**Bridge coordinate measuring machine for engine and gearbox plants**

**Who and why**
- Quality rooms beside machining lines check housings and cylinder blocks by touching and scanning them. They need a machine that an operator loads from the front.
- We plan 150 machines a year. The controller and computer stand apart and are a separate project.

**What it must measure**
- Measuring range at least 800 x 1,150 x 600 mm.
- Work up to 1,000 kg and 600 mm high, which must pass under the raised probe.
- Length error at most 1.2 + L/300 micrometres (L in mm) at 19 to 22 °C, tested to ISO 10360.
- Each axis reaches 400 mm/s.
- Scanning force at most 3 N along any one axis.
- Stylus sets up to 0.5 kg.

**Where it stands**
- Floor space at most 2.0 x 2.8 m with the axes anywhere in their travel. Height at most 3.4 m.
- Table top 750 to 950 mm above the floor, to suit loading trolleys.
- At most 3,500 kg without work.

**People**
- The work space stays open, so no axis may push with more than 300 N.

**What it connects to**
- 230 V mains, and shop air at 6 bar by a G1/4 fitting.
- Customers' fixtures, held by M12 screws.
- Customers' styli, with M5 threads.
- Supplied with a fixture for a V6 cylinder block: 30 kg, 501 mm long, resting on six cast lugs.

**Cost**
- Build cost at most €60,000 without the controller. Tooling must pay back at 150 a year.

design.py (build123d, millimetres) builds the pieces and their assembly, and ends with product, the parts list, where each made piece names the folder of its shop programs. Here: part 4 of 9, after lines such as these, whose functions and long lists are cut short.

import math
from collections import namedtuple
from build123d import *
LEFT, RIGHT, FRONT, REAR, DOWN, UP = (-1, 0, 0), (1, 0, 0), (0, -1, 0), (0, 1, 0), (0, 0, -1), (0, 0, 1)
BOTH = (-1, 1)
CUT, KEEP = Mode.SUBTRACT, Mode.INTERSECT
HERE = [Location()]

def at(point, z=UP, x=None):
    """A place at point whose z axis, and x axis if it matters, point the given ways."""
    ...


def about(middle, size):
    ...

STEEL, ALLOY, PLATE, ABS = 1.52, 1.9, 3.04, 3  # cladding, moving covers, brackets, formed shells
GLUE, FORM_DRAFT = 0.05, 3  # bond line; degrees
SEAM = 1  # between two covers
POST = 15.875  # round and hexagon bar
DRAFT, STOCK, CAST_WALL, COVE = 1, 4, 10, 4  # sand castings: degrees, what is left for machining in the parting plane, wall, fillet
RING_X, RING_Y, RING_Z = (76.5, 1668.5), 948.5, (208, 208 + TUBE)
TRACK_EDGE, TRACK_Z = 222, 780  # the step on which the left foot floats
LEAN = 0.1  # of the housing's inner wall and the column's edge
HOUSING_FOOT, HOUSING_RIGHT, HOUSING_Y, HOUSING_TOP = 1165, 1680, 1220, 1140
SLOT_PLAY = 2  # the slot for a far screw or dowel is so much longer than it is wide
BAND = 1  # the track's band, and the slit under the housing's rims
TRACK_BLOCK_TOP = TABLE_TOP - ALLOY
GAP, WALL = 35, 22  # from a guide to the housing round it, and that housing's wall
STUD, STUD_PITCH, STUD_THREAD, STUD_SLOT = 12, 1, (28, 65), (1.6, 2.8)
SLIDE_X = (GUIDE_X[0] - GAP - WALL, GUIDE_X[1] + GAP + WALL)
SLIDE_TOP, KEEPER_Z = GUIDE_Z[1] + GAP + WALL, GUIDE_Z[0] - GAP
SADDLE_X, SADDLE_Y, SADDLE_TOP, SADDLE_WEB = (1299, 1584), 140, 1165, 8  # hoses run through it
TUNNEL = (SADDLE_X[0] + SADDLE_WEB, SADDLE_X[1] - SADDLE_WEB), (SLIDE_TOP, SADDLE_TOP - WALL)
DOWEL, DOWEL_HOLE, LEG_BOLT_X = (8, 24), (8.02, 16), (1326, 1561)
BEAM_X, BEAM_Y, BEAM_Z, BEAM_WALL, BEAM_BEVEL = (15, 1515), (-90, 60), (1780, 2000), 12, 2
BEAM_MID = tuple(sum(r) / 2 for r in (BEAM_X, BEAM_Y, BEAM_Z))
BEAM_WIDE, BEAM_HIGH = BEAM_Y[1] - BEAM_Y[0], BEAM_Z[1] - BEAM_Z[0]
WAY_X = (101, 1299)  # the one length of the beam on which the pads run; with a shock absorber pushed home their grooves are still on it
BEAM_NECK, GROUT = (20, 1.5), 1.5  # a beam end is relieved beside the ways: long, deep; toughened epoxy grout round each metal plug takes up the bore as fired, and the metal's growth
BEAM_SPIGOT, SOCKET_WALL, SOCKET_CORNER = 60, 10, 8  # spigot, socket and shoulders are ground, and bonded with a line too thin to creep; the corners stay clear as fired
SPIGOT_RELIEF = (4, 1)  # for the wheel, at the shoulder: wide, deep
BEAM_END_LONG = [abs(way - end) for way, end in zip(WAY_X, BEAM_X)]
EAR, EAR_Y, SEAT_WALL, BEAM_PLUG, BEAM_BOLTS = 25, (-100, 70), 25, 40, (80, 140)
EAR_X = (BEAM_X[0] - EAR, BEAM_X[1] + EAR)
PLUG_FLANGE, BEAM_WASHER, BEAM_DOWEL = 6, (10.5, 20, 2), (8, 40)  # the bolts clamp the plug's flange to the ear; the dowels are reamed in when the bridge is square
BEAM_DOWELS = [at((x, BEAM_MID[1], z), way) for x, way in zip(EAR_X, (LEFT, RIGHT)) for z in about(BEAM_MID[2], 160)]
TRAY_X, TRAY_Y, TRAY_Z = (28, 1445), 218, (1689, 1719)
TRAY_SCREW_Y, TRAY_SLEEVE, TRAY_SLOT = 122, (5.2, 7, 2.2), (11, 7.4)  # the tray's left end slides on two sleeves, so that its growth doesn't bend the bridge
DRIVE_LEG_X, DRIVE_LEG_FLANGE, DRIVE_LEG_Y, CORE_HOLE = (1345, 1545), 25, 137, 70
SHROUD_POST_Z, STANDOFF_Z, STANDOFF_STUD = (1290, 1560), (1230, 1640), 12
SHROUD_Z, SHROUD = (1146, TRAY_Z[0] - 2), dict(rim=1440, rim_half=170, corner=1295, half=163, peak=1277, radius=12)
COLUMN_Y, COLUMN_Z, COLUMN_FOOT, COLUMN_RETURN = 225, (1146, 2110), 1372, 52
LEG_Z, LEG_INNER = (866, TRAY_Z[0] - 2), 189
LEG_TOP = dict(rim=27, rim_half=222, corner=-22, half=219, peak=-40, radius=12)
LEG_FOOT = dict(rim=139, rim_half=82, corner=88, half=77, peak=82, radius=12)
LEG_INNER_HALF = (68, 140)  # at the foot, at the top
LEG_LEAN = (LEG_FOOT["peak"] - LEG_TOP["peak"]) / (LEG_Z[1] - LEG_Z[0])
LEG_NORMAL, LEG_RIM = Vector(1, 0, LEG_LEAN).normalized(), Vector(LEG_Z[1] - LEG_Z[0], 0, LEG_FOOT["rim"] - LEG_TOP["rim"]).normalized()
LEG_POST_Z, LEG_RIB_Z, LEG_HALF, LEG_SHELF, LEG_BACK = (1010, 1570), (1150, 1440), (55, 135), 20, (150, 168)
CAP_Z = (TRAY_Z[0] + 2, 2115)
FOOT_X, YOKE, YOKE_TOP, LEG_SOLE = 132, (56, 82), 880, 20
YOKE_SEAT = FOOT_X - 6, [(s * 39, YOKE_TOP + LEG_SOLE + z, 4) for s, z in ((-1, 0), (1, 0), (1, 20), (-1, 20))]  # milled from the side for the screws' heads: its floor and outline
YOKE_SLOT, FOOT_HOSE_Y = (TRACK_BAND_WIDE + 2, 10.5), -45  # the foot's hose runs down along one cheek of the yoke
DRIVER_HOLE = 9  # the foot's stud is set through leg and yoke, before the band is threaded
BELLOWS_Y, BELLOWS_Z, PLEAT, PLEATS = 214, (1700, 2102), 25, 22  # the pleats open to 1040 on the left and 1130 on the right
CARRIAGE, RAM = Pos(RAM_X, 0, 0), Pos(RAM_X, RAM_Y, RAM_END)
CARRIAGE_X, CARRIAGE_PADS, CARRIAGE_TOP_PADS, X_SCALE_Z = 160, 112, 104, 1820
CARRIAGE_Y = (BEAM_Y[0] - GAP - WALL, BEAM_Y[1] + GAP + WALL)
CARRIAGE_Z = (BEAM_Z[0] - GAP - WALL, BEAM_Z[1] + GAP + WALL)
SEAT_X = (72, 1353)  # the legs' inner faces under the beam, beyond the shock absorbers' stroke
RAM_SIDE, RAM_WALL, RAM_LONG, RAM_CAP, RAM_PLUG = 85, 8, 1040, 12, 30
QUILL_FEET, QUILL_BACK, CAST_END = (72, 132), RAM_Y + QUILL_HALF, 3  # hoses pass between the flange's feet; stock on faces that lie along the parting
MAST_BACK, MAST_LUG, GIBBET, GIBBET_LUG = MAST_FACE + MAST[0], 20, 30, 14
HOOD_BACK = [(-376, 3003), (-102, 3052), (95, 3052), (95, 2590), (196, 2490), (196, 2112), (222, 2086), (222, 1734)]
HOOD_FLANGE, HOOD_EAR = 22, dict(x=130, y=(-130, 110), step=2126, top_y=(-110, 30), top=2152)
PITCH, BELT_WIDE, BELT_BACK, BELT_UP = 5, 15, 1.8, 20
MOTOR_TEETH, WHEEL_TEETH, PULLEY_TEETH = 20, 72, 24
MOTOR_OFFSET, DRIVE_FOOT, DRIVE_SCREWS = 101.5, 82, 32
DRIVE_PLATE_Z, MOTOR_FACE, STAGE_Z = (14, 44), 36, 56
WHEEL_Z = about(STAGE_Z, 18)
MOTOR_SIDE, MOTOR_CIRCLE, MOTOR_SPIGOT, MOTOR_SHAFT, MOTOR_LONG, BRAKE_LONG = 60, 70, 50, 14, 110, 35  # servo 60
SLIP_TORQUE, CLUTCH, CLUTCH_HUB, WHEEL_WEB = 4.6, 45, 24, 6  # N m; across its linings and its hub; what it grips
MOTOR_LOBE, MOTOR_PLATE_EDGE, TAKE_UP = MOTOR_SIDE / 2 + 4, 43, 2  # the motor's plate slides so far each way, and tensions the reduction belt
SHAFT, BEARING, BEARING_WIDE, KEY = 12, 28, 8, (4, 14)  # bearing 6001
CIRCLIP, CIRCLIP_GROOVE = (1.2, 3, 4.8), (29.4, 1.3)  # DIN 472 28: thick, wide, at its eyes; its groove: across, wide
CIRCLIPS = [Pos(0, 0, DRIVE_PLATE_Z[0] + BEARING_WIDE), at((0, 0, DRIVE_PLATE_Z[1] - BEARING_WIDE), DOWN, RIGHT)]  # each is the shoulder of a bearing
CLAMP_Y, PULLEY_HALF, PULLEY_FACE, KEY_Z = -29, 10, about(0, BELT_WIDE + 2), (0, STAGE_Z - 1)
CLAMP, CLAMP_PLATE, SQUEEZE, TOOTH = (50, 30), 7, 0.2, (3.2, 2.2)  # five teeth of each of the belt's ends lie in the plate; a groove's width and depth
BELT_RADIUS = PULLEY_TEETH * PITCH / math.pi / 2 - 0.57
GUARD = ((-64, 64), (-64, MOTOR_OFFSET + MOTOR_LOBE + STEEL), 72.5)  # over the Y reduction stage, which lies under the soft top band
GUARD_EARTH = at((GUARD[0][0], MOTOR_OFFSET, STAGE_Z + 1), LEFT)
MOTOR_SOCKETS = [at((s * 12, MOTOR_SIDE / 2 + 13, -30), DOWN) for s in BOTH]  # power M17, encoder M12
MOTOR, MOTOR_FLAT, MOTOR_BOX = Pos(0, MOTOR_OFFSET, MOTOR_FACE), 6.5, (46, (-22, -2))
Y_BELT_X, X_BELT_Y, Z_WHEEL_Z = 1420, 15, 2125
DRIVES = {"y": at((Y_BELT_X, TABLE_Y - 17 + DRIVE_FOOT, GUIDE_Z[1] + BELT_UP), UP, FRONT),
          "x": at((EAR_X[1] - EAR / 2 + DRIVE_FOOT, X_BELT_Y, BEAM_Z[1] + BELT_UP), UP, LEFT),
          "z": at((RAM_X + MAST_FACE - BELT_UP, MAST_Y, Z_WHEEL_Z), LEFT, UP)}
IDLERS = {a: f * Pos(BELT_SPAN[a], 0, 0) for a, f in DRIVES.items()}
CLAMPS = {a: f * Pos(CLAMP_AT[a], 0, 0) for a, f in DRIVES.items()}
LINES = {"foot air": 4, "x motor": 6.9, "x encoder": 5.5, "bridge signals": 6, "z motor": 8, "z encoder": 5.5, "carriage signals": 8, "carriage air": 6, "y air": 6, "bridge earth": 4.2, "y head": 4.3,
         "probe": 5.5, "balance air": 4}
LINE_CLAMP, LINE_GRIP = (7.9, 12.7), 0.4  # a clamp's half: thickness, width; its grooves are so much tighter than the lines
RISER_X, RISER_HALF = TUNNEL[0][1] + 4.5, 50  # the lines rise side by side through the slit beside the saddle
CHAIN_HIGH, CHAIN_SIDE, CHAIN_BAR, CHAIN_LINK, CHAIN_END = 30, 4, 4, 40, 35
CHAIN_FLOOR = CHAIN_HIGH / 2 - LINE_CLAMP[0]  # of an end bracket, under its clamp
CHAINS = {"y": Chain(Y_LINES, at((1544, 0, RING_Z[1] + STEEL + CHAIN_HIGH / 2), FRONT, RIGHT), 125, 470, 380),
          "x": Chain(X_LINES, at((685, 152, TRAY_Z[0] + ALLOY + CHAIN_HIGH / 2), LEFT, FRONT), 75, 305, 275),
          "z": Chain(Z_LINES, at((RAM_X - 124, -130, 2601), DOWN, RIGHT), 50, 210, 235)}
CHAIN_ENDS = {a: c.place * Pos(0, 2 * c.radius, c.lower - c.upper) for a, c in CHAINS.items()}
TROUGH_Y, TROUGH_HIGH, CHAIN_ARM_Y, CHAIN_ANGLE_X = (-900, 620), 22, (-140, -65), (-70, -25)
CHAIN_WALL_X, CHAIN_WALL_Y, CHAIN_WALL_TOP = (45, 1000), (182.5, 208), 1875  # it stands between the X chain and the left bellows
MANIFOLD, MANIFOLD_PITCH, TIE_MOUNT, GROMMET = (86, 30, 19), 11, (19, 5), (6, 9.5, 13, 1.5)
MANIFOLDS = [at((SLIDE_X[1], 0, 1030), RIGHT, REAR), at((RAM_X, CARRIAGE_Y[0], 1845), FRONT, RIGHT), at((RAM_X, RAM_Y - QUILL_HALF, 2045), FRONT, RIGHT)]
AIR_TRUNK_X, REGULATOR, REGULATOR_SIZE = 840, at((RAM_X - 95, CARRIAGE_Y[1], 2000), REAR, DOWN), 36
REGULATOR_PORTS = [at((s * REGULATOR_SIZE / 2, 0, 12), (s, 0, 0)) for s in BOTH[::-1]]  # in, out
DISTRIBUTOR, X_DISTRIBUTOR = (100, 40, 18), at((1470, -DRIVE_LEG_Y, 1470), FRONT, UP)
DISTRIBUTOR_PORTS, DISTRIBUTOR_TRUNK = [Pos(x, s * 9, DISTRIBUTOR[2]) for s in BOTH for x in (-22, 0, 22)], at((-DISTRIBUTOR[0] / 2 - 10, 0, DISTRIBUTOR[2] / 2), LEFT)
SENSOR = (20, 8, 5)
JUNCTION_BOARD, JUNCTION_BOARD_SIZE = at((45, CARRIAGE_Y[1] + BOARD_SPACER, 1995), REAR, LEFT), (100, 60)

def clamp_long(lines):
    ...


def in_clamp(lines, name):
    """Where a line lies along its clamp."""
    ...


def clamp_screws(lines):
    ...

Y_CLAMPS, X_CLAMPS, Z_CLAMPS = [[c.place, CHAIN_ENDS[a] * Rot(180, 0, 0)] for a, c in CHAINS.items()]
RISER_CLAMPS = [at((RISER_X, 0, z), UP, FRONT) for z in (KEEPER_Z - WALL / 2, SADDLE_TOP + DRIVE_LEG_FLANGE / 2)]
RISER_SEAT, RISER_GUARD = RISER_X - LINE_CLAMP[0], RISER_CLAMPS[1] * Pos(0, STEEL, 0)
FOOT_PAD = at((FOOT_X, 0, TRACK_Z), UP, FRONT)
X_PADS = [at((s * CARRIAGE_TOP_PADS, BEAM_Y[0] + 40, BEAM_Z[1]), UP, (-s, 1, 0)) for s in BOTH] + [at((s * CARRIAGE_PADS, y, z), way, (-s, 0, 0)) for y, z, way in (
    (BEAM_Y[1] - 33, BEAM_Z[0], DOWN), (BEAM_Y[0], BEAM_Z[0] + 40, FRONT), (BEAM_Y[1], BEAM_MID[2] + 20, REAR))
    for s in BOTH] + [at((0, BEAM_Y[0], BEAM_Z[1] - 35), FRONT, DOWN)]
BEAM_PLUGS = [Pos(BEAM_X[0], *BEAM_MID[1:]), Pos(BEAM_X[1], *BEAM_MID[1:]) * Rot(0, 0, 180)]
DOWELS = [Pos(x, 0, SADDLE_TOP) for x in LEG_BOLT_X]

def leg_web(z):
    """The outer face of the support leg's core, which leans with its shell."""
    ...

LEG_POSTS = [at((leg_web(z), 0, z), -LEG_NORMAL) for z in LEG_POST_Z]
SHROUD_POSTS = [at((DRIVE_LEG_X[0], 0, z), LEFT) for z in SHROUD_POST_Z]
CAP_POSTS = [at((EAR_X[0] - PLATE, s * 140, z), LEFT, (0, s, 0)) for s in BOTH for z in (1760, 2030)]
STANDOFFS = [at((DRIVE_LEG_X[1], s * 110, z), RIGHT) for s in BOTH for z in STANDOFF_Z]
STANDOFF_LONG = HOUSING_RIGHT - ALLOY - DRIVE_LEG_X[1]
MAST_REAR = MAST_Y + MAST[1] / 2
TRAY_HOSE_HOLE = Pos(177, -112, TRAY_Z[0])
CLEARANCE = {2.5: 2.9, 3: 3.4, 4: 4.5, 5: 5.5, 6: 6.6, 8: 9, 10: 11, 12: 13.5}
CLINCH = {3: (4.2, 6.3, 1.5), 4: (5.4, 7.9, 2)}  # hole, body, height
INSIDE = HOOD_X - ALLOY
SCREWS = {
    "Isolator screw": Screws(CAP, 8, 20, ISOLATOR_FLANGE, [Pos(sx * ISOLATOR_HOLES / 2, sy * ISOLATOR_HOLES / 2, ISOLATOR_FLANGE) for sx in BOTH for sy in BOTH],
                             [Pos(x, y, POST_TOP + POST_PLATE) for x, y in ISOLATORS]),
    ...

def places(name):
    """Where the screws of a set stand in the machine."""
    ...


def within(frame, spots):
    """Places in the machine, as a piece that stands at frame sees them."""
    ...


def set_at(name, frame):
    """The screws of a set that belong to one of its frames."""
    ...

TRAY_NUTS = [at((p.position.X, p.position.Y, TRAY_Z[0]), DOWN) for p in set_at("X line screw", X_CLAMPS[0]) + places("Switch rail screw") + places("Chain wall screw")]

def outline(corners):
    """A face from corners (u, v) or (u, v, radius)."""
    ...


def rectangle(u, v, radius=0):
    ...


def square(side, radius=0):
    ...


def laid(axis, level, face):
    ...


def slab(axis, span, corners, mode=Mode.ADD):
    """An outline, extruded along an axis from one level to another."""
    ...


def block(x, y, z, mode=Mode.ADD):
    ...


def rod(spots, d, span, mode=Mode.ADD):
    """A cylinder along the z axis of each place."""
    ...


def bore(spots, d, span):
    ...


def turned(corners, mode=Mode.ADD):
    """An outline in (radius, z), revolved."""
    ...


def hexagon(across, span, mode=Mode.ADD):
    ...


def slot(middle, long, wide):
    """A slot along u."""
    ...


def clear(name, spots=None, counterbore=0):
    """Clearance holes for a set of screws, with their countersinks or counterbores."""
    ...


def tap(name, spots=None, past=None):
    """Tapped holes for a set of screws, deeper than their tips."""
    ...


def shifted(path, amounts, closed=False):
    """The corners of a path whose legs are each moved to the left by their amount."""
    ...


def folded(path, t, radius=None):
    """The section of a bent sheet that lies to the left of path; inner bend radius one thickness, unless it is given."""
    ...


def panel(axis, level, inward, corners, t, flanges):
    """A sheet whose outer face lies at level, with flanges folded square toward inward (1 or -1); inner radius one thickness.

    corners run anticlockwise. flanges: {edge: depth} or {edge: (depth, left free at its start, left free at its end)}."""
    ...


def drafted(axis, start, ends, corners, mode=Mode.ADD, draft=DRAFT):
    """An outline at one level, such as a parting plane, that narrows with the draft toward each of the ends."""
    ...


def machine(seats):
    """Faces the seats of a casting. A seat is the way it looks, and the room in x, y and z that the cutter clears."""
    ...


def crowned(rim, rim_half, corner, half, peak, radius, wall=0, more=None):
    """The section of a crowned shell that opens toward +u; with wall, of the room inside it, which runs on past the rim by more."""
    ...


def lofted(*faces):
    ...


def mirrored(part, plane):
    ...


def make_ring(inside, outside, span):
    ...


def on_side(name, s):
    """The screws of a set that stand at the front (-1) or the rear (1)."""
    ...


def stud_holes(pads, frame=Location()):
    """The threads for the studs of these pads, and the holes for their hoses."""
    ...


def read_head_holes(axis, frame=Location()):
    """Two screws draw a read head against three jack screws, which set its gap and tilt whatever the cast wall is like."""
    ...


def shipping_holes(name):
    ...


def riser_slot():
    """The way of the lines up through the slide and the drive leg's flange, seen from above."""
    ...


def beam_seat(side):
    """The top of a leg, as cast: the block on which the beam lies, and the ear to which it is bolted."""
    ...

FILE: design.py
def beam_seats(side):
    way, along, more = (1, -1)[side], about(0, 2 * SADDLE_Y + 20), 25
    outer, ear, inner = EAR_X[side], EAR_X[side] + way * EAR, SEAT_X[side]
    whole, span = sorted((outer - way * more, inner + way * 100)), lambda *ends: sorted(ends)
    return [(UP, whole, along, (BEAM_Z[1], BEAM_Z[1] + more)), (UP, span(ear, inner + way * more), along, (BEAM_Z[0], BEAM_Z[1] + more)),
            ((-way, 0, 0), span(outer, outer - way * more), along, (TRAY_Z[0], BEAM_Z[1] + more)),
            (UP, span(inner, inner + way * 100), along, (TRAY_Z[0], BEAM_Z[0] + more)),
            *[(UP, whole, y, (TRAY_Z[0], TRAY_Z[0] + more)) for y in ((along[0], EAR_Y[0] - 2), (EAR_Y[1] + 2, along[1]))]]


def beam_holes(side):
    clear("Beam bolt", places("Beam bolt")[4 * side:4 * side + 4])
    tap(("Tray sleeve screw", "Tray screw")[side])
    tap("End plate screw", places("End plate screw")[4 * side:4 * side + 4])
    tap("X stop screw", places("X stop screw")[2 * side:2 * side + 2])
    bore(BEAM_DOWELS[2 * side:2 * side + 2], BEAM_DOWEL[0] - 0.02, (-EAR, 0))


def post_holes(posts):
    """Each post is screwed on from inside the leg, on a spot face."""
    heads = [p * SCREWS["Leg post screw"].places[0] for p in posts]
    clear("Leg post screw", heads)
    bore(heads, 14, (0, 12))


def drive_leg_casting(cored=True):
    """A box that is parted across its middle; the ribs on its sides carry the posts of the covers."""
    left, right = DRIVE_LEG_X[0] + STOCK, DRIVE_LEG_X[1] - STOCK
    low, foot, top = SADDLE_TOP - STOCK, SADDLE_TOP + DRIVE_LEG_FLANGE + STOCK, TRAY_Z[0] + STOCK
    rib = lambda x, out, z: [(x, z - 24, 8), (x + 2 * out * STOCK, z - 16, 8), (x + 2 * out * STOCK, z + 16, 8), (x, z + 24, 8)]
    with BuildPart() as room:
        drafted("y", 0, about(0, 2 * (DRIVE_LEG_Y - CAST_WALL)), rectangle((left + CAST_WALL, right - CAST_WALL), (low - 20, TRAY_Z[0] - LEG_SHELF + STOCK), 12))
        fillet([e for k in (0, -1) for e in room.edges().group_by(Axis.Y)[k]], 6)
        rod([at((right, 0, z), RIGHT) for z in SHROUD_POST_Z], CORE_HOLE, (-2 * CAST_WALL, CAST_WALL))
    with BuildPart() as casting:
        drafted("y", 0, about(0, 2 * DRIVE_LEG_Y), [
            (SADDLE_X[0] + 6, low, 6), (SADDLE_X[1], low, 6), (SADDLE_X[1], foot, 6), (right, foot, 5), *rib(right, 1, STANDOFF_Z[0]), *rib(right, 1, STANDOFF_Z[1])[:3],
            (EAR_X[1] + STOCK, STANDOFF_Z[1] + 24, 8), (EAR_X[1] + STOCK, top), (left, top), *[c for z in SHROUD_POST_Z[::-1] for c in rib(left, -1, z)[::-1]], (left, foot, 5), (SADDLE_X[0] + 6, foot, 6)])
        beam_seat(1)
        if cored:
            add(room.part, mode=CUT)
    return casting.part


def drive_leg_seats():
    (left, right), along, more = DRIVE_LEG_X, about(0, 2 * SADDLE_Y + 20), 25
    return [(DOWN, about(sum(SADDLE_X) / 2, 320), along, (SADDLE_TOP - more, SADDLE_TOP)), *beam_seats(1),
            *[(LEFT, (left - more, left), along, about(z, 60)) for z in SHROUD_POST_Z], *[(RIGHT, (right, right + more), along, about(z, 56)) for z in STANDOFF_Z]]


def dowel_slot():
    """The left dowel only sets the drive leg's turn, so it lies in a slot that points to the right one."""
    return rectangle(about(LEG_BOLT_X[0], DOWEL_HOLE[0] + SLOT_PLAY), about(0, DOWEL_HOLE[0]), 3)


def make_drive_leg():
    with BuildPart() as piece:
        add(drive_leg_casting())
        machine(drive_leg_seats())
        slab("z", (SADDLE_TOP, SADDLE_TOP + 2 * DRIVE_LEG_FLANGE), riser_slot(), CUT)
        beam_holes(1)
        post_holes(SHROUD_POSTS)
        clear("Drive leg bolt", counterbore=6)
        bore(DOWELS[1:], DOWEL_HOLE[0], (0, DOWEL_HOLE[1]))
        slab("z", (SADDLE_TOP, SADDLE_TOP + DOWEL_HOLE[1]), dowel_slot(), CUT)
        tap("Riser screw", set_at("Riser screw", RISER_CLAMPS[1]))
        tap("Drive screw", set_at("Drive screw", DRIVES["x"]))
        tap("Distributor screw", places("Distributor screw"))
        bore(STANDOFFS, 8, (-2 * CAST_WALL, 0))  # M8
    return piece.part


def support_leg_casting(cored=True):
    """A tapering channel with two ribs, open toward the table, and parted across its middle."""
    low, top, ribs = YOKE_TOP - STOCK, TRAY_Z[0] + STOCK, [about(z, CAST_WALL + 2) for z in LEG_RIB_Z]
    web = lambda z, more=0: leg_web(z) + (STOCK + more) / LEG_NORMAL.X
    half = lambda z: LEG_HALF[0] + (LEG_HALF[1] - LEG_HALF[0]) * (z - low) / (top - low)
    wedge = lambda less: [(s * (half(z) - less), z) for s, z in ((-1, low - 5), (1, low - 5), (1, top + 5), (-1, top + 5))]
    rib = lambda z: [(web(z + 24), z + 24, 8), (web(z + 16, -2 * STOCK), z + 16, 8), (web(z - 16, -2 * STOCK), z - 16, 8), (web(z - 24), z - 24, 8)]
    knee = TRAY_Z[0] - 2 * STOCK / LEG_LEAN
    with BuildPart() as rooms:
        for start, end in zip((YOKE_TOP + LEG_SOLE + 2, *[r[1] for r in ribs]), (*[r[0] for r in ribs], TRAY_Z[0] - LEG_SHELF + STOCK)):
            drafted("y", 0, about(0, 2 * LEG_HALF[1]), [(web(start, CAST_WALL), start, 8), (LEG_INNER + 30, start), (LEG_INNER + 30, end), (web(end, CAST_WALL), end, 8)])
        slab("x", (EAR_X[0] - STOCK, LEG_INNER + 30), wedge(CAST_WALL), KEEP)
        fillet([e for f in rooms.faces().filter_by(lambda f: abs(f.normal_at().Y) > 0.9) for e in f.edges() if e.center().X < LEG_INNER + 25], 4)
    with BuildPart() as casting:
        drafted("y", 0, about(0, 2 * LEG_HALF[1] + 10), [
            (web(low), low, 6), (LEG_BACK[0], low, 6), (LEG_BACK[0], YOKE_TOP + 60, 40), (LEG_BACK[1], ribs[0][0] - 40, 40), (LEG_BACK[1], top, 6), (EAR_X[0] - STOCK, top),
            (EAR_X[0] - STOCK, TRAY_Z[0] - 12, 8), (web(knee), knee, 8), *[c for z in LEG_POST_Z[::-1] for c in rib(z)]])
        slab("x", (EAR_X[0] - 2 * STOCK, LEG_INNER), wedge(0), KEEP)
        beam_seat(0)
        drafted("y", 0, EAR_Y, [(SEAT_X[0], top - 12), (SEAT_X[0] + 20, top - 12), (SEAT_X[0] + 20, top), (SEAT_X[0] + STOCK, top, COVE), (SEAT_X[0] + STOCK, top + 12), (SEAT_X[0] - 8, top + 12)])
        if cored:
            add(rooms.part, mode=CUT)
        rod(places("Inner shell screw"), 22, (-ABS - 35, STOCK - ABS))
    return casting.part


def support_leg_seats():
    along, more = about(0, 2 * SADDLE_Y + 20), 25
    return [(DOWN, about(FOOT_X, 100), along, (YOKE_TOP - more, YOKE_TOP)), *beam_seats(0), *[(RIGHT, (LEG_INNER - ABS, LEG_INNER + more), about(0, 60), about(z, 60)) for z in LEG_RIB_Z]]


def make_support_leg():
    with BuildPart() as piece:
        add(support_leg_casting())
        machine(support_leg_seats())
        bore(LEG_POSTS, POST + 8, (0, 2 * STOCK))  # spot faces
        beam_holes(0)
        post_holes(LEG_POSTS)
        slab("x", (YOKE_SEAT[0], LEG_INNER), YOKE_SEAT[1], CUT)
        clear("Yoke screw")
        bore([Pos(FOOT_X, 0, YOKE_TOP)], DRIVER_HOLE, (0, LEG_SOLE))
        tap("Inner shell screw")
        shipping_holes("Support leg")
        tap("Idler block screw", set_at("Idler block screw", IDLERS["x"]))
    return piece.part


def make_foot_yoke():
    """The track band runs through it."""
    with BuildPart() as piece:
        slab("z", (TRACK_Z + GAP, YOKE_TOP), rectangle(about(FOOT_X, YOKE[0]), about(0, YOKE[1]), 5))
        slab("y", about(0, YOKE[1]), slot((FOOT_X, TRACK_BLOCK_TOP - BAND / 2), *YOKE_SLOT), CUT)
        bore([FOOT_PAD], STUD, (GAP, TRACK_BLOCK_TOP - TRACK_Z))  # M12x1
        bore([FOOT_PAD], DRIVER_HOLE, (GAP, YOKE_TOP - TRACK_Z))
        tap("Yoke screw")
        shipping_holes("Foot yoke")
    return piece.part


def beam_section(inset, radius):
    return rectangle(about(0, BEAM_WIDE - 2 * inset), about(0, BEAM_HIGH - 2 * inset), radius)


def beam_sockets():
    return [sorted((end, end - s * (BEAM_SPIGOT + 2))) for s, end in zip(BOTH, WAY_X)]


def make_beam():
    """Its four ways are lapped in one length, so that no pad crosses a joint."""
    with BuildPart() as piece:
        slab("x", WAY_X, beam_section(0, 0))
        chamfer(piece.edges().filter_by(Axis.X), BEAM_BEVEL)
        slab("x", WAY_X, beam_section(BEAM_WALL, 8), CUT)
        for span in beam_sockets():
            slab("x", span, beam_section(SOCKET_WALL, SOCKET_CORNER), CUT)
    return piece.part


def make_beam_end(side):
    """It lies on a leg; its spigot is bonded into the beam's socket, with its shoulder pressed on the beam's end."""
    long, (neck, relief), spigot = BEAM_END_LONG[side], BEAM_NECK, SOCKET_WALL + GLUE
    with BuildPart() as piece:
        slab("x", (PLUG_FLANGE, long - neck), beam_section(0, 2))
        slab("x", (long - neck, long), beam_section(relief, 2))
        slab("x", (long, long + SPIGOT_RELIEF[0]), beam_section(spigot + SPIGOT_RELIEF[1], SOCKET_CORNER + 5))
        slab("x", (long + SPIGOT_RELIEF[0], long + BEAM_SPIGOT), beam_section(spigot, SOCKET_CORNER + 6))
        slab("x", (0, long - neck), beam_section(BEAM_WALL, 8), CUT)
        slab("x", (0, long + BEAM_SPIGOT), beam_section(SOCKET_WALL + BEAM_WALL, 8), CUT)
    return piece.part


def make_beam_plug():
    """Its flange is bonded to the ground face of a beam end, and its spigot is grouted into the bore."""
    long = PLUG_FLANGE + BEAM_PLUG
    with BuildPart() as piece:
        slab("x", (0, PLUG_FLANGE), beam_section(SEAM, 3))
        slab("x", (0, long), beam_section(BEAM_WALL + GROUT, 8))
        slab("x", (0, long), beam_section(BEAM_WALL + 36, 12), CUT)
        tap("Beam bolt", within(BEAM_PLUGS[0], places("Beam bolt")[:4]))
        bore(within(BEAM_PLUGS[0], BEAM_DOWELS[:2]), BEAM_DOWEL[0] + 0.02, (-BEAM_DOWEL[1] - 4, 0))
    return piece.part


def make_end_plate():
    """It holds the fixed end of a bellows; the X belt passes its window, and the beam's bolts stand clear in its holes."""
    with BuildPart() as piece:
        left = EAR_X[0] - PLATE
        slab("x", (left, EAR_X[0]), rectangle(about(0, 2 * BELLOWS_Y), BELLOWS_Z, 3))
        slab("x", (left, EAR_X[0]), rectangle(about(X_BELT_Y, 96), (BEAM_Z[1] - 1, BEAM_Z[1] + BELT_UP + DRIVE_PLATE_Z[1] + 3), 3), CUT)
        bore(places("Beam bolt")[:4], BEAM_WASHER[1] + 4, about(0, 2 * PLATE))
        clear("End plate screw", places("End plate screw")[:4])
        clear("Cap post screw", places("Cap post screw"))
    return piece.part


def make_tray():
    with BuildPart() as piece:
        slab("x", TRAY_X, folded([(-TRAY_Y, TRAY_Z[1]), (-TRAY_Y, TRAY_Z[0]), (TRAY_Y, TRAY_Z[0]), (TRAY_Y, TRAY_Z[1])], ALLOY))
        for x in ((TRAY_X[0] - 5, SEAT_X[0] + SEAM), (SEAT_X[1] - SEAM, TRAY_X[1] + 5)):
            block(x, (EAR_Y[0] - 3 * SEAM, EAR_Y[1] + 3 * SEAM), TRAY_Z, CUT)
        bore(TRAY_NUTS, CLINCH[3][0], (-ALLOY, 0))
        bore([TRAY_HOSE_HOLE], GROMMET[1], (0, ALLOY))
        clear("Tray screw")
        for p in places("Tray sleeve screw"):
            slab("z", (TRAY_Z[0], TRAY_Z[0] + ALLOY), slot(tuple(p.position), *TRAY_SLOT), CUT)
    return piece.part


def make_bellows(long):
    """A pleated hood, open below; z runs along the beam."""
    def frame(k):
        low = (BELLOWS_Z[0] - BELLOWS_Z[1]) / 2
        y, z = BELLOWS_Y - PLEAT * (k % 2), -low - PLEAT * (k % 2)
        return laid("z", long * k / (2 * PLEATS), outline([(-y, low), (2 - y, low), (2 - y, z - 2), (y - 2, z - 2), (y - 2, low), (y, low), (y, z), (-y, z)]))
    with BuildPart() as piece:
        add(lofted(*[frame(k) for k in range(2 * PLEATS + 1)]))
    return piece.part


def cap_body(wall=0, more=0):
    """The end cap filled, or the room inside it, longer by more at its open sides. Its top falls toward the crown, for the draft"""
    rim, top = LEG_TOP["rim"], CAP_Z[1] - wall
    with BuildPart() as body:
        slab("z", (CAP_Z[0] - more, top + 5), crowned(**LEG_TOP, wall=wall, more=more))
        split(bisect_by=Plane((rim, 0, top), z_dir=(-math.tan(math.radians(FORM_DRAFT)), 0, 1)), keep=Keep.BOTTOM)
        fillet(body.faces().sort_by(Axis.Z)[-1].edges().filter_by(lambda e: e.center().X < rim - 1), 6 - wall)
    return body.part


def make_end_cap():
    with BuildPart() as piece:
        add(cap_body())
        add(cap_body(ABS, 1), mode=CUT)
    return piece.part


def cap_post_end():
    """The plane in which a post of the end cap meets the crown, in the post's frame."""
    room = Solid.extrude(laid("z", CAP_Z[0], crowned(**LEG_TOP, wall=ABS + 2 * GLUE)), (0, 0, CAP_Z[1] - CAP_Z[0]))
    point, normal = max((CAP_POSTS[0].inverse() * room).find_intersection_points(Axis.Z), key=lambda hit: hit[0].Z)
    return Plane(point, z_dir=normal)


def make_cap_post():
    with BuildPart() as piece:
        rod(HERE, POST, (0, 30))
        split(bisect_by=cap_post_end(), keep=Keep.BOTTOM)
        tap("Cap post screw", past=2.4)
    return piece.part


def outer_shell_body(wall=0, more=None):
    return lofted(*[laid("z", z, crowned(**end, wall=wall, more=more)) for z, end in zip(LEG_Z, (LEG_FOOT, LEG_TOP))])


def make_leg_outer_shell():
    with BuildPart() as piece:
        add(outer_shell_body())
        add(outer_shell_body(ABS), mode=CUT)
    return piece.part


def inner_shell_body(wall=0, more=0):
    """Its sides twist, so it is lofted through several sections."""
    def section(share):
        between = lambda foot, top: foot + (top - foot) * share
        rim, wide, half = between(LEG_FOOT["rim"], LEG_TOP["rim"]) + SEAM, between(LEG_FOOT["rim_half"], LEG_TOP["rim_half"]), between(*LEG_INNER_HALF)
        corners = shifted([(rim, -wide), (LEG_INNER, -half), (LEG_INNER, half), (rim, wide)], [wall, wall, wall, -more], closed=True)
        return laid("z", between(*LEG_Z), outline([(*c, (8 - wall) * (k in (1, 2))) for k, c in enumerate(corners)]))
    return lofted(*[section(k / 8) for k in range(9)])


def make_leg_inner_shell():
    with BuildPart() as piece:
        add(inner_shell_body())
        add(inner_shell_body(ABS, ABS), mode=CUT)
        clear("Inner shell screw")
    return piece.part


def make_shroud():
    with BuildPart() as piece:
        slab("z", SHROUD_Z, crowned(**SHROUD))
        slab("z", SHROUD_Z, crowned(**SHROUD, wall=ABS), CUT)
    return piece.part


def make_shell_post(long):
    with BuildPart() as piece:
        rod(HERE, POST, (0, long))
        tap("Leg post screw")
    return piece.part


def make_standoff():
    with BuildPart() as piece:
        hexagon(POST, (0, STANDOFF_LONG))
        turned([(0, 0), (3.1, 0), (3.1, -2), (4, -2), (4, 1 - STANDOFF_STUD), (3, -STANDOFF_STUD), (0, -STANDOFF_STUD)])  # M8
        tap("Column screw")
    return piece.part


def make_front_column():
    low, high = COLUMN_Z
    edge = (COLUMN_FOOT + LEAN * (high - low), high)
    with BuildPart() as piece:
        half = COLUMN_Y - SEAM / 2
        panel("y", -COLUMN_Y, 1, [(COLUMN_FOOT, low), (HOUSING_RIGHT, low), (HOUSING_RIGHT, high), edge], ALLOY, {1: half, 2: half, 3: (COLUMN_RETURN, high - SHROUD_Z[1], 0)})
        clear("Column screw", on_side("Column screw", -1))
    return piece.part


def make_rear_column():
    return mirrored(make_front_column(), Plane.XZ)


# ==== Drives

def rim(teeth):
    """The outside radius of a 5M pulley."""
    return teeth * PITCH / math.pi / 2 - 0.57


def make_drive_plate():
    end, half, lobe, tip = DRIVE_FOOT + EAR / 2, DRIVE_SCREWS + 11, MOTOR_LOBE, MOTOR_OFFSET - MOTOR_LOBE - 1
    with BuildPart() as piece:
        slab("z", DRIVE_PLATE_Z, [(-lobe, -half, 15), (end, -half, 3), (end, half, 3), (lobe, half, 10), (lobe, tip, 3), (-lobe, tip, 3)])
        block((-lobe, end), (MOTOR_PLATE_EDGE - TAKE_UP, tip), (MOTOR_FACE, DRIVE_PLATE_Z[1]), CUT)
        for p in SCREWS["Motor plate screw"].places:
            slab("z", DRIVE_PLATE_Z, rectangle(about(p.position.X, CLEARANCE[6]), about(p.position.Y, CLEARANCE[6] + 2 * TAKE_UP), CLEARANCE[6] / 2), CUT)
        bore(HERE, BEARING - 0.02, DRIVE_PLATE_Z)
        bore(CIRCLIPS, CIRCLIP_GROOVE[0], (CIRCLIP[0] - CIRCLIP_GROOVE[1], CIRCLIP[0]))
        clear("Drive screw")
    return piece.part


def make_motor_plate():
    levels = (MOTOR_FACE, DRIVE_PLATE_Z[1])
    with BuildPart() as piece:
        slab("z", levels, rectangle((-MOTOR_LOBE, MOTOR_LOBE), (MOTOR_PLATE_EDGE, MOTOR_OFFSET + MOTOR_LOBE), 5))
        bore([Pos(0, MOTOR_OFFSET, 0)], MOTOR_SPIGOT + 0.02, levels)  # servo 60 input
        for name in ("Motor screw", "Motor plate screw", "Guard screw"):
            tap(name)
    return piece.part


def make_circlip():
    (thick, wide, eye), r = CIRCLIP, CIRCLIP_GROOVE[0] / 2
    eyes = [Rot(0, 0, s * 32) * Pos(r - eye / 2 - 0.6, 0) for s in BOTH]
    with BuildPart() as piece:
        rod(HERE, 2 * r, (0, thick))
        bore([Pos(0.6, 0)], 2 * (r - wide) + 1.2, (0, thick))
        rod(eyes, eye, (0, thick))
        bore(eyes, 2, (0, thick))
        slab("z", (0, thick), [(0, 0), (r, -0.38 * r), (r, 0.38 * r)], CUT)
    return piece.part


def make_drive_foot():
    with BuildPart() as piece:
        half = DRIVE_SCREWS + 11
        block(about(DRIVE_FOOT, EAR), (-half, half), (-BELT_UP, DRIVE_PLATE_Z[0]))
        slab("x", about(DRIVE_FOOT, EAR), rectangle(about(0, 2 * rim(PULLEY_TEETH) + 10), (-BELT_WIDE / 2 - 3, DRIVE_PLATE_Z[0] + 10), 5), CUT)
        clear("Drive screw")
    return piece.part


def keyway(levels):
    """The groove for the key in a hub."""
    block(about(0, KEY[0] + 0.03), (0, SHAFT / 2 + 1.8), levels, CUT)


def key_outline():
    return rectangle(about(0, KEY[0]), about(0, KEY[1]), KEY[0] / 2)


def make_key():
    with BuildPart() as piece:
        slab("y", (SHAFT / 2 - 2.5, SHAFT / 2 + 1.5), key_outline())
    return piece.part


def make_countershaft():
    with BuildPart() as piece:
        low, high, r = -PULLEY_HALF, STAGE_Z + 8.8, SHAFT / 2
        turned([(0, low - 2), (r + 3, low - 2), (r + 3, low), (r, low), (r, high - 0.5), (r - 0.5, high), (0, high)])
        for z in KEY_Z:
            slab("y", (r - 2.5, r), Pos(0, z) * outline(key_outline()), CUT)
        tap("Wheel screw")
    return piece.part


def tooth_gaps(teeth, span):
    with BuildSketch(Plane.XY.offset(span[0]), mode=Mode.PRIVATE) as gaps:
        with PolarLocations(rim(teeth), teeth):
            SlotOverall(2 * TOOTH[1], TOOTH[0])
    extrude(gaps.sketch, span[1] - span[0], mode=CUT)


def flanged_pulley(teeth, hub, top):
    r, (low, high) = rim(teeth), PULLEY_FACE
    turned([(0, -PULLEY_HALF), (r + 2.5, -PULLEY_HALF), (r + 2.5, low), (r, low), (r, high), (r + 2.5, high),
            (r + 2.5, PULLEY_HALF), *([(hub / 2, PULLEY_HALF), (hub / 2, top)] if hub else []), (0, top)])


def make_belt_pulley():
    with BuildPart() as piece:
        flanged_pulley(PULLEY_TEETH, 17, DRIVE_PLATE_Z[0])
        tooth_gaps(PULLEY_TEETH, PULLEY_FACE)
        bore(HERE, SHAFT + 0.02, (-PULLEY_HALF, DRIVE_PLATE_Z[0]))
        keyway((-PULLEY_HALF, PULLEY_HALF))
    return piece.part


def make_motor_pulley():
    with BuildPart() as piece:
        flanged_pulley(MOTOR_TEETH, 0, PULLEY_HALF)
        tooth_gaps(MOTOR_TEETH, PULLEY_FACE)
        bore(HERE, MOTOR_SHAFT + 0.02, (-PULLEY_HALF, PULLEY_HALF))
        bore([at((0, 0, 0), REAR)], 5, (0, rim(MOTOR_TEETH)))  # M5
    return piece.part


def make_bearing_sleeve():
    return make_ring(SHAFT + 0.1, 16, (DRIVE_PLATE_Z[0] + BEARING_WIDE, DRIVE_PLATE_Z[1] - BEARING_WIDE))


def wheel_rim(hub):
    """The toothed rim and the web of a large pulley; hub: its outline from the web's top round to its underside."""
    r, (low, high) = rim(WHEEL_TEETH), WHEEL_Z
    turned([(r, low), (r, high), (r - 8, high), (r - 8, low + WHEEL_WEB), *hub])
    tooth_gaps(WHEEL_TEETH, WHEEL_Z)


def make_wheel():
    low, high = WHEEL_Z
    with BuildPart() as piece:
        wheel_rim([(14, low + WHEEL_WEB), (14, high), (0, high), (0, DRIVE_PLATE_Z[1]), (8.5, DRIVE_PLATE_Z[1]), (8.5, low)])
        bore(HERE, SHAFT + 0.02, (DRIVE_PLATE_Z[1], high))
        keyway((DRIVE_PLATE_Z[1], high))
    return piece.part


def make_clutch_wheel():
    r = CLUTCH_HUB / 2 + 0.03
    with BuildPart() as piece:
        wheel_rim([(r, WHEEL_Z[0] + WHEEL_WEB), (r, WHEEL_Z[0])])
    return piece.part


def make_clutch_hub():
    seat, (low, high) = DRIVE_PLATE_Z[1], WHEEL_Z
    with BuildPart() as piece:
        turned([(0, seat), (8.5, seat), (8.5, seat + 0.6), (CLUTCH / 2, seat + 0.6), (CLUTCH / 2, low), (CLUTCH_HUB / 2, low), (CLUTCH_HUB / 2, high), (0, high)])
        bore(HERE, SHAFT + 0.02, (seat, high))
        keyway((seat, high))
    return piece.part


def make_clutch_nut():
    """Lining, pressure ring, disc spring and setting nut, drawn as one"""
    low = WHEEL_Z[0] + WHEEL_WEB
    with BuildPart() as piece:
        turned([(0, low), (CLUTCH / 2, low), (CLUTCH / 2, low + 4), (16, low + 6), (0, low + 6)])
        hexagon(32, (low + 5, low + 11))
        bore(HERE, CLUTCH_HUB, (low, low + 11))  # M24x1
    return piece.part


def make_motor_case(gearhead=0, brake=0):
    """gearhead, brake: their lengths."""
    long, box = gearhead + MOTOR_LONG + brake, [z - gearhead for z in MOTOR_BOX[1]]
    with BuildPart() as piece:
        slab("z", (-long, 0), square(MOTOR_SIDE, 4))
        screws = within(MOTOR, SCREWS["Motor screw"].places)
        for p in screws:  # the corners are cut back for the screws
            block(about(p.position.X * 1.15, 17), about(p.position.Y * 1.15, 17), (-long, -8), CUT)
        rod(HERE, MOTOR_SPIGOT, (0, 3))
        block(about(0, MOTOR_BOX[0]), (MOTOR_SIDE / 2 + 2, MOTOR_SIDE / 2 + 24), box)
        block(about(0, 30), (0, MOTOR_SIDE / 2 + 2), box)
        for socket, d in zip(MOTOR_SOCKETS, (17, 12)):
            rod([socket], d, (gearhead - 8, gearhead))
        bore(HERE, MOTOR_SHAFT + 0.05, (-20, 3))
        clear("Motor screw", screws)
    return piece.part


def make_motor_shaft():
    with BuildPart() as piece:
        rod(HERE, MOTOR_SHAFT, (-20, 30))
        block(about(0, MOTOR_SHAFT), (MOTOR_FLAT, MOTOR_SHAFT), (12, 30), CUT)
    return piece.part


def make_belt(first, second, span):
    """The back of a belt round wheels of these radii, the second at x = span. Its teeth are left off"""
    def loop(more):
        sine = (first - second) / span
        c = math.sqrt(1 - sine * sine)
        a, b = [[(x + (r + more) * sine, s * (r + more) * c) for s in BOTH] for x, r in ((0, first), (span, second))]
        return Face(Wire([Edge.make_three_point_arc(a[1], (-first - more, 0), a[0]), Edge.make_line(a[0], b[0]),
                          Edge.make_three_point_arc(b[0], (span + second + more, 0), b[1]), Edge.make_line(b[1], a[1])]))
    with BuildPart() as piece:
        slab("z", about(0, BELT_WIDE), loop(BELT_BACK))
        slab("z", about(0, BELT_WIDE), loop(0), CUT)
    return piece.part


def make_idler_block():
    """Its slots tension the belt."""
    with BuildPart() as piece:
        slab("z", (-BELT_UP, 8 - BELT_UP), rectangle(about(0, 38), about(0, 2 * DRIVE_SCREWS + 20), 5))
        top = BEARING_WIDE - 0.2
        turned([(0, 8 - BELT_UP), (8, 8 - BELT_UP), (8, -BEARING_WIDE), (SHAFT / 2, -BEARING_WIDE), (SHAFT / 2, top - 0.5), (SHAFT / 2 - 0.5, top), (0, top)])
        for s in BOTH:
            slab("z", (-BELT_UP, 8 - BELT_UP), slot((0, s * DRIVE_SCREWS), CLEARANCE[6] + 6, CLEARANCE[6]), CUT)
        tap("Idler screw")
    return piece.part


def make_idler():
    with BuildPart() as piece:
        flanged_pulley(PULLEY_TEETH, 0, PULLEY_HALF)
        tooth_gaps(PULLEY_TEETH, PULLEY_FACE)
        bore(HERE, BEARING - 0.02, (-PULLEY_HALF, BEARING_WIDE))
        bore(HERE, BEARING - 3, (BEARING_WIDE, PULLEY_HALF))
    return piece.part


def make_belt_clamp():
    """The belt's two ends lie with their backs in its channel, whose depth sets the squeeze."""
    with BuildPart() as piece:
        block(about(0, CLAMP[0]), (CLAMP_Y - 7, -BELT_RADIUS - SQUEEZE), about(0, CLAMP[1]))
        block(about(0, CLAMP[0]), (-BELT_RADIUS - BELT_BACK, -BELT_RADIUS), about(0, BELT_WIDE + 0.6), CUT)
        tap("Clamp screw")
        tap("Clamp plate screw", past=12)
    return piece.part


def make_clamp_plate():
    """Its screws draw it into the belt's teeth, until it seats on the clamp."""
    face = -BELT_RADIUS - SQUEEZE
    with BuildPart() as piece:
        block(about(0, CLAMP[0]), (face, face + CLAMP_PLATE), about(0, CLAMP[1]))
        with BuildSketch():
            with Locations((0, face)), GridLocations(PITCH, 0, round(CLAMP[0] / PITCH), 1):
                SlotOverall(2 * TOOTH[1], TOOTH[0], rotation=90)
        extrude(amount=CLAMP[1], both=True, mode=CUT)
        clear("Clamp plate screw")
    return piece.part


def make_stage_guard():
    """It rests on the drive plate, and its long flange is screwed to the motor plate's edge."""
    across, along, top = GUARD
    with BuildPart() as piece:
        panel("z", top, -1, rectangle(across, along), STEEL, {k: top - (MOTOR_FACE - 2 if k == 2 else DRIVE_PLATE_Z[1]) for k in range(4)})
        clear("Guard screw")
        bore([GUARD_EARTH], CLEARANCE[5], (-STEEL, 0))
    return piece.part


# ==== Chains and what holds the lines

def make_line_clamp(lines, screw=3):
    """One of two halves."""
    with BuildPart() as piece:
        block(about(0, clamp_long(lines)), (0, LINE_CLAMP[0]), about(0, LINE_CLAMP[1]))
        for name in lines:
            bore([Pos(in_clamp(lines, name), 0, 0)], LINES[name] - LINE_GRIP, about(0, LINE_CLAMP[1]))
        bore(clamp_screws(lines), CLEARANCE[screw], (-LINE_CLAMP[0], 0))
    return piece.part


def make_riser_guard():
    """It keeps the rising lines off the edge of the top strip, along which they travel"""
    back, tip, half = RISER_X + LINE_CLAMP[0] + STEEL, TUNNEL[0][1] + 1, RISER_HALF - 1
    with BuildPart() as piece:
        slab("z", (SLIDE_TOP + 5, RISER_GUARD.position.Z + LINE_CLAMP[1] / 2), folded([(tip, -half), (back, -half), (back, half), (tip, half)], STEEL))
        clear("Riser screw", set_at("Riser screw", RISER_GUARD))
    return piece.part


def chain_wide(axis):
    """Between a chain's side plates."""
    return clamp_long(CHAINS[axis].lines) + 1

def make_chain(axis):
    """An energy chain with its fixed bracket. The bars that snap shut over its upper run are left off"""
    lines, _, radius, lower, upper = CHAINS[axis]
    inside, half, bend = chain_wide(axis), CHAIN_HIGH / 2, math.pi * radius

    def link(s):
        turn = min(max(s - lower, 0) / radius, math.pi)
        return Pos(0, radius, min(s, lower) - max(s - lower - bend, 0)) * Rot(-math.degrees(turn), 0, 0) * Pos(0, -radius, 0)

    count = round((lower + bend + upper - 2 * CHAIN_END) / CHAIN_LINK)
    pins = [CHAIN_END + (lower + bend + upper - 2 * CHAIN_END) * k / count for k in range(count + 1)]
    middles = [(a + b) / 2 for a, b in zip(pins, pins[1:])]
    band = lambda r: outline([(radius - r, -LINE_CLAMP[1]), (radius - r, lower + r, r), (radius + r, lower + r, r), (radius + r, lower - upper + CHAIN_END - half), (radius, lower - upper + CHAIN_END - half),
                              (radius, -LINE_CLAMP[1])])
    with BuildPart() as piece:
        for s in BOTH:
            slab("x", (s * inside / 2, s * (inside / 2 + CHAIN_SIDE)), (band(radius + half) - band(radius - half)).face())
        with Locations(*[link(s) * Pos(0, half - CHAIN_BAR / 2, 0) for s in middles], *[link(s) * Pos(0, CHAIN_BAR / 2 - half + 0.5, 0) for s in middles if s < lower + 0.62 * bend]):
            Box(inside + CHAIN_SIDE, CHAIN_BAR - 0.8, 12)
        bore([link(s) * at((side * (inside / 2 + CHAIN_SIDE), 0, 0), (side, 0, 0)) for s in pins for side in BOTH], 10, (-1, 0))
        block(about(0, inside), (-half, CHAIN_FLOOR - half), (-LINE_CLAMP[1], CHAIN_END))
        bore(clamp_screws(lines), CLEARANCE[3], (-CHAIN_HIGH, 0))
    return piece.part


def make_chain_end(axis):
    """The chain's moving bracket, whose cheeks are pinned inside the last link; in the frame of its clamp."""
    inside, top = chain_wide(axis) - 0.4, -CHAIN_HIGH / 2 - STEEL
    with BuildPart() as piece:
        block(about(0, inside), (top, -LINE_CLAMP[0]), (-CHAIN_END - 10, LINE_CLAMP[1] / 2))
        for s in BOTH:
            block(sorted((s * inside / 2, s * (inside / 2 - CHAIN_SIDE))), (top, LINE_CLAMP[0]), (-CHAIN_END - 10, -LINE_CLAMP[1]))
        bore(clamp_screws(CHAINS[axis].lines), CLEARANCE[3], (-CHAIN_HIGH, 0))
    return piece.part


def make_trough():
    (left, right), floor = about(CHAINS["y"].place.position.X, chain_wide("y") + 2 * CHAIN_SIDE + 12), RING_Z[1]
    with BuildPart() as piece:
        slab("y", TROUGH_Y, folded([(left, floor + TROUGH_HIGH), (left, floor), (right, floor), (right, floor + TROUGH_HIGH)], STEEL))
        clear("Trough screw")
        clear("Y line screw", set_at("Y line screw", Y_CLAMPS[0]))
    return piece.part


def make_chain_wall():
    (face, toe), floor = CHAIN_WALL_Y, TRAY_Z[0] + ALLOY
    with BuildPart() as piece:
        slab("x", CHAIN_WALL_X, folded([(face, CHAIN_WALL_TOP), (face, floor), (toe, floor)], ALLOY))
        clear("Chain wall screw")
    return piece.part


def chain_top(axis):
    """The level at which a chain's moving bracket hangs from its arm."""
    return CHAIN_ENDS[axis].position.Z + CHAIN_HIGH / 2 + STEEL


def make_chain_arm():
    """It hangs from the keeper and takes the Y chain along."""
    tip = CHAINS["y"].place.position.X - chain_wide("y") / 2 - 6
    with BuildPart() as piece:
        slab("y", CHAIN_ARM_Y, folded([(tip, chain_top("y")), (SLIDE_X[1] + PLATE, chain_top("y")), (SLIDE_X[1] + PLATE, KEEPER_Z)], PLATE))
        clear("Chain arm screw")
        tap("Y line screw", set_at("Y line screw", Y_CLAMPS[1]))
    return piece.part


def make_chain_angle():
    """It takes the X chain along with the carriage."""
    top, tip = chain_top("x") + PLATE, CHAINS["x"].place.position.Y + chain_wide("x") / 2 + 3
    with BuildPart() as piece:
        slab("x", CHAIN_ANGLE_X, folded([(tip, top), (CARRIAGE_Y[1], top), (CARRIAGE_Y[1], top - 38)], PLATE))
        clear("Chain angle screw")
        tap("X line screw", within(CARRIAGE, set_at("X line screw", X_CLAMPS[1])))
    return piece.part


def make_chain_bracket():
    """It reaches from the mast round the Z belt, and holds the fixed end of the Z chain."""
    seat = (CARRIAGE.inverse() * Z_CLAMPS[0] * Pos(-chain_wide("z") / 2 - CHAIN_SIDE, -CHAIN_HIGH / 2, 0)).position
    with BuildPart() as piece:
        slab("z", (seat.Z - CHAIN_END, seat.Z + 15), folded([(seat.X, seat.Y), (-92, seat.Y), (-92, MAST_REAR), (MAST_BACK, MAST_REAR)], PLATE))
        clear("Chain bracket screw")
        tap("Z line screw", [p * Pos(0, 0, STEEL) for p in within(CARRIAGE, set_at("Z line screw", Z_CLAMPS[0]))])
    return piece.part


def make_ram_arm():
    """It takes the Z chain along with the ram."""
    seat = (RAM.inverse() * Z_CLAMPS[1] * Pos(-chain_wide("z") / 2 - CHAIN_SIDE, -CHAIN_HIGH / 2 - STEEL - PLATE, 0)).position
    with BuildPart() as piece:
        slab("z", (RAM_LONG - 3, seat.Z + 9), folded([(seat.X, seat.Y), (-RAM_SIDE / 2, seat.Y), (-RAM_SIDE / 2, 51)], PLATE))
        clear("Ram arm screw")
        tap("Z line screw", within(RAM, set_at("Z line screw", Z_CLAMPS[1])))
    return piece.part


def make_regulator():
    with BuildPart() as piece:
        slab("z", (0, SCREWS["Regulator screw"].grip), square(REGULATOR_SIZE, 3))
        turned([(0, 0), (13, 0), (13, 44), (6, 48), (6, 54), (14, 54), (14, 68, 3), (0, 68)])
        bore(REGULATOR_PORTS, 4, (-REGULATOR_SIZE / 2, 0))  # push-in 4
        clear("Regulator screw")
    return piece.part


def manifold_port(k):
    """The k-th push-in port of a manifold: 0 to 4 on its +y side, 5 to 9 on its -y side, 10 and 11 at its ends."""
    if k >= 10:
        return at((BOTH[k - 10] * MANIFOLD[0] / 2, 0, MANIFOLD[2] / 2), (BOTH[k - 10], 0, 0))
    side = (1, -1)[k // 5]
    return at(((k % 5 - 2) * MANIFOLD_PITCH, side * MANIFOLD[1] / 2, MANIFOLD[2] / 2), (0, side, 0))


def make_manifold():
    with BuildPart() as piece:
        slab("z", (0, MANIFOLD[2]), rectangle(about(0, MANIFOLD[0]), about(0, MANIFOLD[1]), 2))
        bore([manifold_port(k) for k in range(10)], 4, (-MANIFOLD[1] / 2, 0))
        bore([manifold_port(10)], 6, (-MANIFOLD[0], 0))
        clear("Manifold screw")
    return piece.part


def make_blanking_plug(d):
    with BuildPart() as piece:
        turned([(0, -11), (d / 2, -11), (d / 2, 0), (d / 2 + 1, 0), (d / 2 + 1, 10, 1), (0, 10)])
    return piece.part


def make_distributor():
    with BuildPart() as piece:
        slab("z", (0, DISTRIBUTOR[2]), rectangle(about(0, DISTRIBUTOR[0]), about(0, DISTRIBUTOR[1]), 4))
        rod([DISTRIBUTOR_TRUNK], 12, (-10, 0))
        bore(DISTRIBUTOR_PORTS, 8, (-7, 0))
        clear("Distributor screw")
    return piece.part


def make_sensor():
    with BuildPart() as piece:
        block(about(0, SENSOR[0]), about(0, SENSOR[1]), (GLUE, SENSOR[2]))
    return piece.part


def make_tie_mount():
    side, high = TIE_MOUNT
    with BuildPart() as piece:
        slab("z", (0, 1.8), square(side, 2))
        slab("z", (1.8, high), square(9, 1))
        block(about(0, 4.5), about(0, side), (1.8, high - 1.5), CUT)
    return piece.part


def make_grommet(inside, waist, outside, lip, sheet):
    hole, groove, rim = inside / 2, waist / 2, outside / 2
    with BuildPart() as piece:
        turned([(hole, -lip), (rim, -lip, 0.7), (rim, 0), (groove, 0), (groove, sheet), (rim, sheet), (rim, sheet + lip, 0.7), (hole, sheet + lip)])
    return piece.part


def make_earth_stud():
    with BuildPart() as piece:
        rod(HERE, 5, (-9, 14))  # M5
        hexagon(10, (0, 4))
    return piece.part


def make_dowel(d=DOWEL[0], long=DOWEL[1]):
    with BuildPart() as piece:
        rod(HERE, d, (0, long))
        chamfer(piece.edges().filter_by(GeomType.CIRCLE), d / 10)
    return piece.part


# ==== Carriage

def carriage_casting(cored=True):
    """A sleeve round the beam with two ears for the hood, parted across its middle."""
    low, top, middle, (ear, step, high) = CARRIAGE_Z[0] - STOCK, CARRIAGE_Z[1] + STOCK, BEAM_MID[1], (HOOD_EAR[k] for k in ("x", "step", "top"))
    with BuildPart() as casting:
        drafted("y", middle, (CARRIAGE_Y[0] - CAST_END, CARRIAGE_Y[1] + CAST_END), rectangle((-CARRIAGE_X, CARRIAGE_X), (low, top), 6))
        for s in BOTH:
            drafted("y", middle, HOOD_EAR["y"], [(s * x, z, r) for x, z, r in (
                (ear, top, COVE), (ear - 12, top, 0), (ear - 12, top - WALL / 2, 0), (CARRIAGE_X, top - WALL / 2, 0), (CARRIAGE_X, top - 2, 6), (INSIDE + STOCK, top + 8, 8), (INSIDE + STOCK, step, 6), (ear, step, 6))])
            drafted("y", middle, HOOD_EAR["top_y"], rectangle(sorted((s * ear, s * (INSIDE + STOCK))), (top + 20, high), 6))
        if cored:
            slab("x", (-CARRIAGE_X, CARRIAGE_X), carriage_bore(), CUT)
            slab("z", (low, CARRIAGE_Z[0] + WALL + 8), rectangle((-85, 85), (CARRIAGE_Y[0] - 30, BEAM_Y[1]), 20), CUT)  # windows, through which hoses and a lead come out
            slab("y", (CARRIAGE_Y[0] - CAST_END, CARRIAGE_Y[0] + WALL), rectangle((-85, 85), (low - 30, BEAM_Z[0] + 10), 20), CUT)
            slab("y", (CARRIAGE_Y[1] - WALL, CARRIAGE_Y[1] + CAST_END), rectangle((-55, 55), about(BEAM_MID[2] + 25, 60), 20), CUT)
    return casting.part


def carriage_bore(more=0):
    return rectangle(about(BEAM_MID[1], BEAM_WIDE + 2 * (GAP + more)), about(BEAM_MID[2], BEAM_HIGH + 2 * (GAP + more)), 8)


def carriage_seats():
    (front, rear), (low, top), more = CARRIAGE_Y, CARRIAGE_Z, 25
    along, across, high = about(0, 2 * (CARRIAGE_X + more)), (front - more, rear + more), (low - more, top + more)
    return [(FRONT, along, (front - more, front), high), (REAR, along, (rear, rear + more), high), (DOWN, along, across, (low - more, low)),
            (UP, about(0, 2 * HOOD_EAR["x"] - 4), across, (top, top + more)),
            *[((s, 0, 0), sorted((s * INSIDE, s * (INSIDE + more))), across, (HOOD_BACK[-2][1] - 4, HOOD_EAR["top"] + more)) for s in BOTH]]


def make_carriage():
    with BuildPart() as piece:
        add(carriage_casting())
        machine(carriage_seats())
        stud_holes(X_PADS, CARRIAGE)
        read_head_holes("x", CARRIAGE)
        shipping_holes("Carriage")
        clear("Clamp screw", within(CARRIAGE, set_at("Clamp screw", CLAMPS["x"])))
        for name in ("Z housing bolt", "Hood side screw", "Shoulder screw", "Chain angle screw"):
            tap(name)
        for name, frame in (("Manifold screw", MANIFOLDS[1]), ("Regulator screw", REGULATOR), ("Junction board screw", CARRIAGE * JUNCTION_BOARD)):
            tap(name, within(CARRIAGE, set_at(name, frame)))
    return piece.part
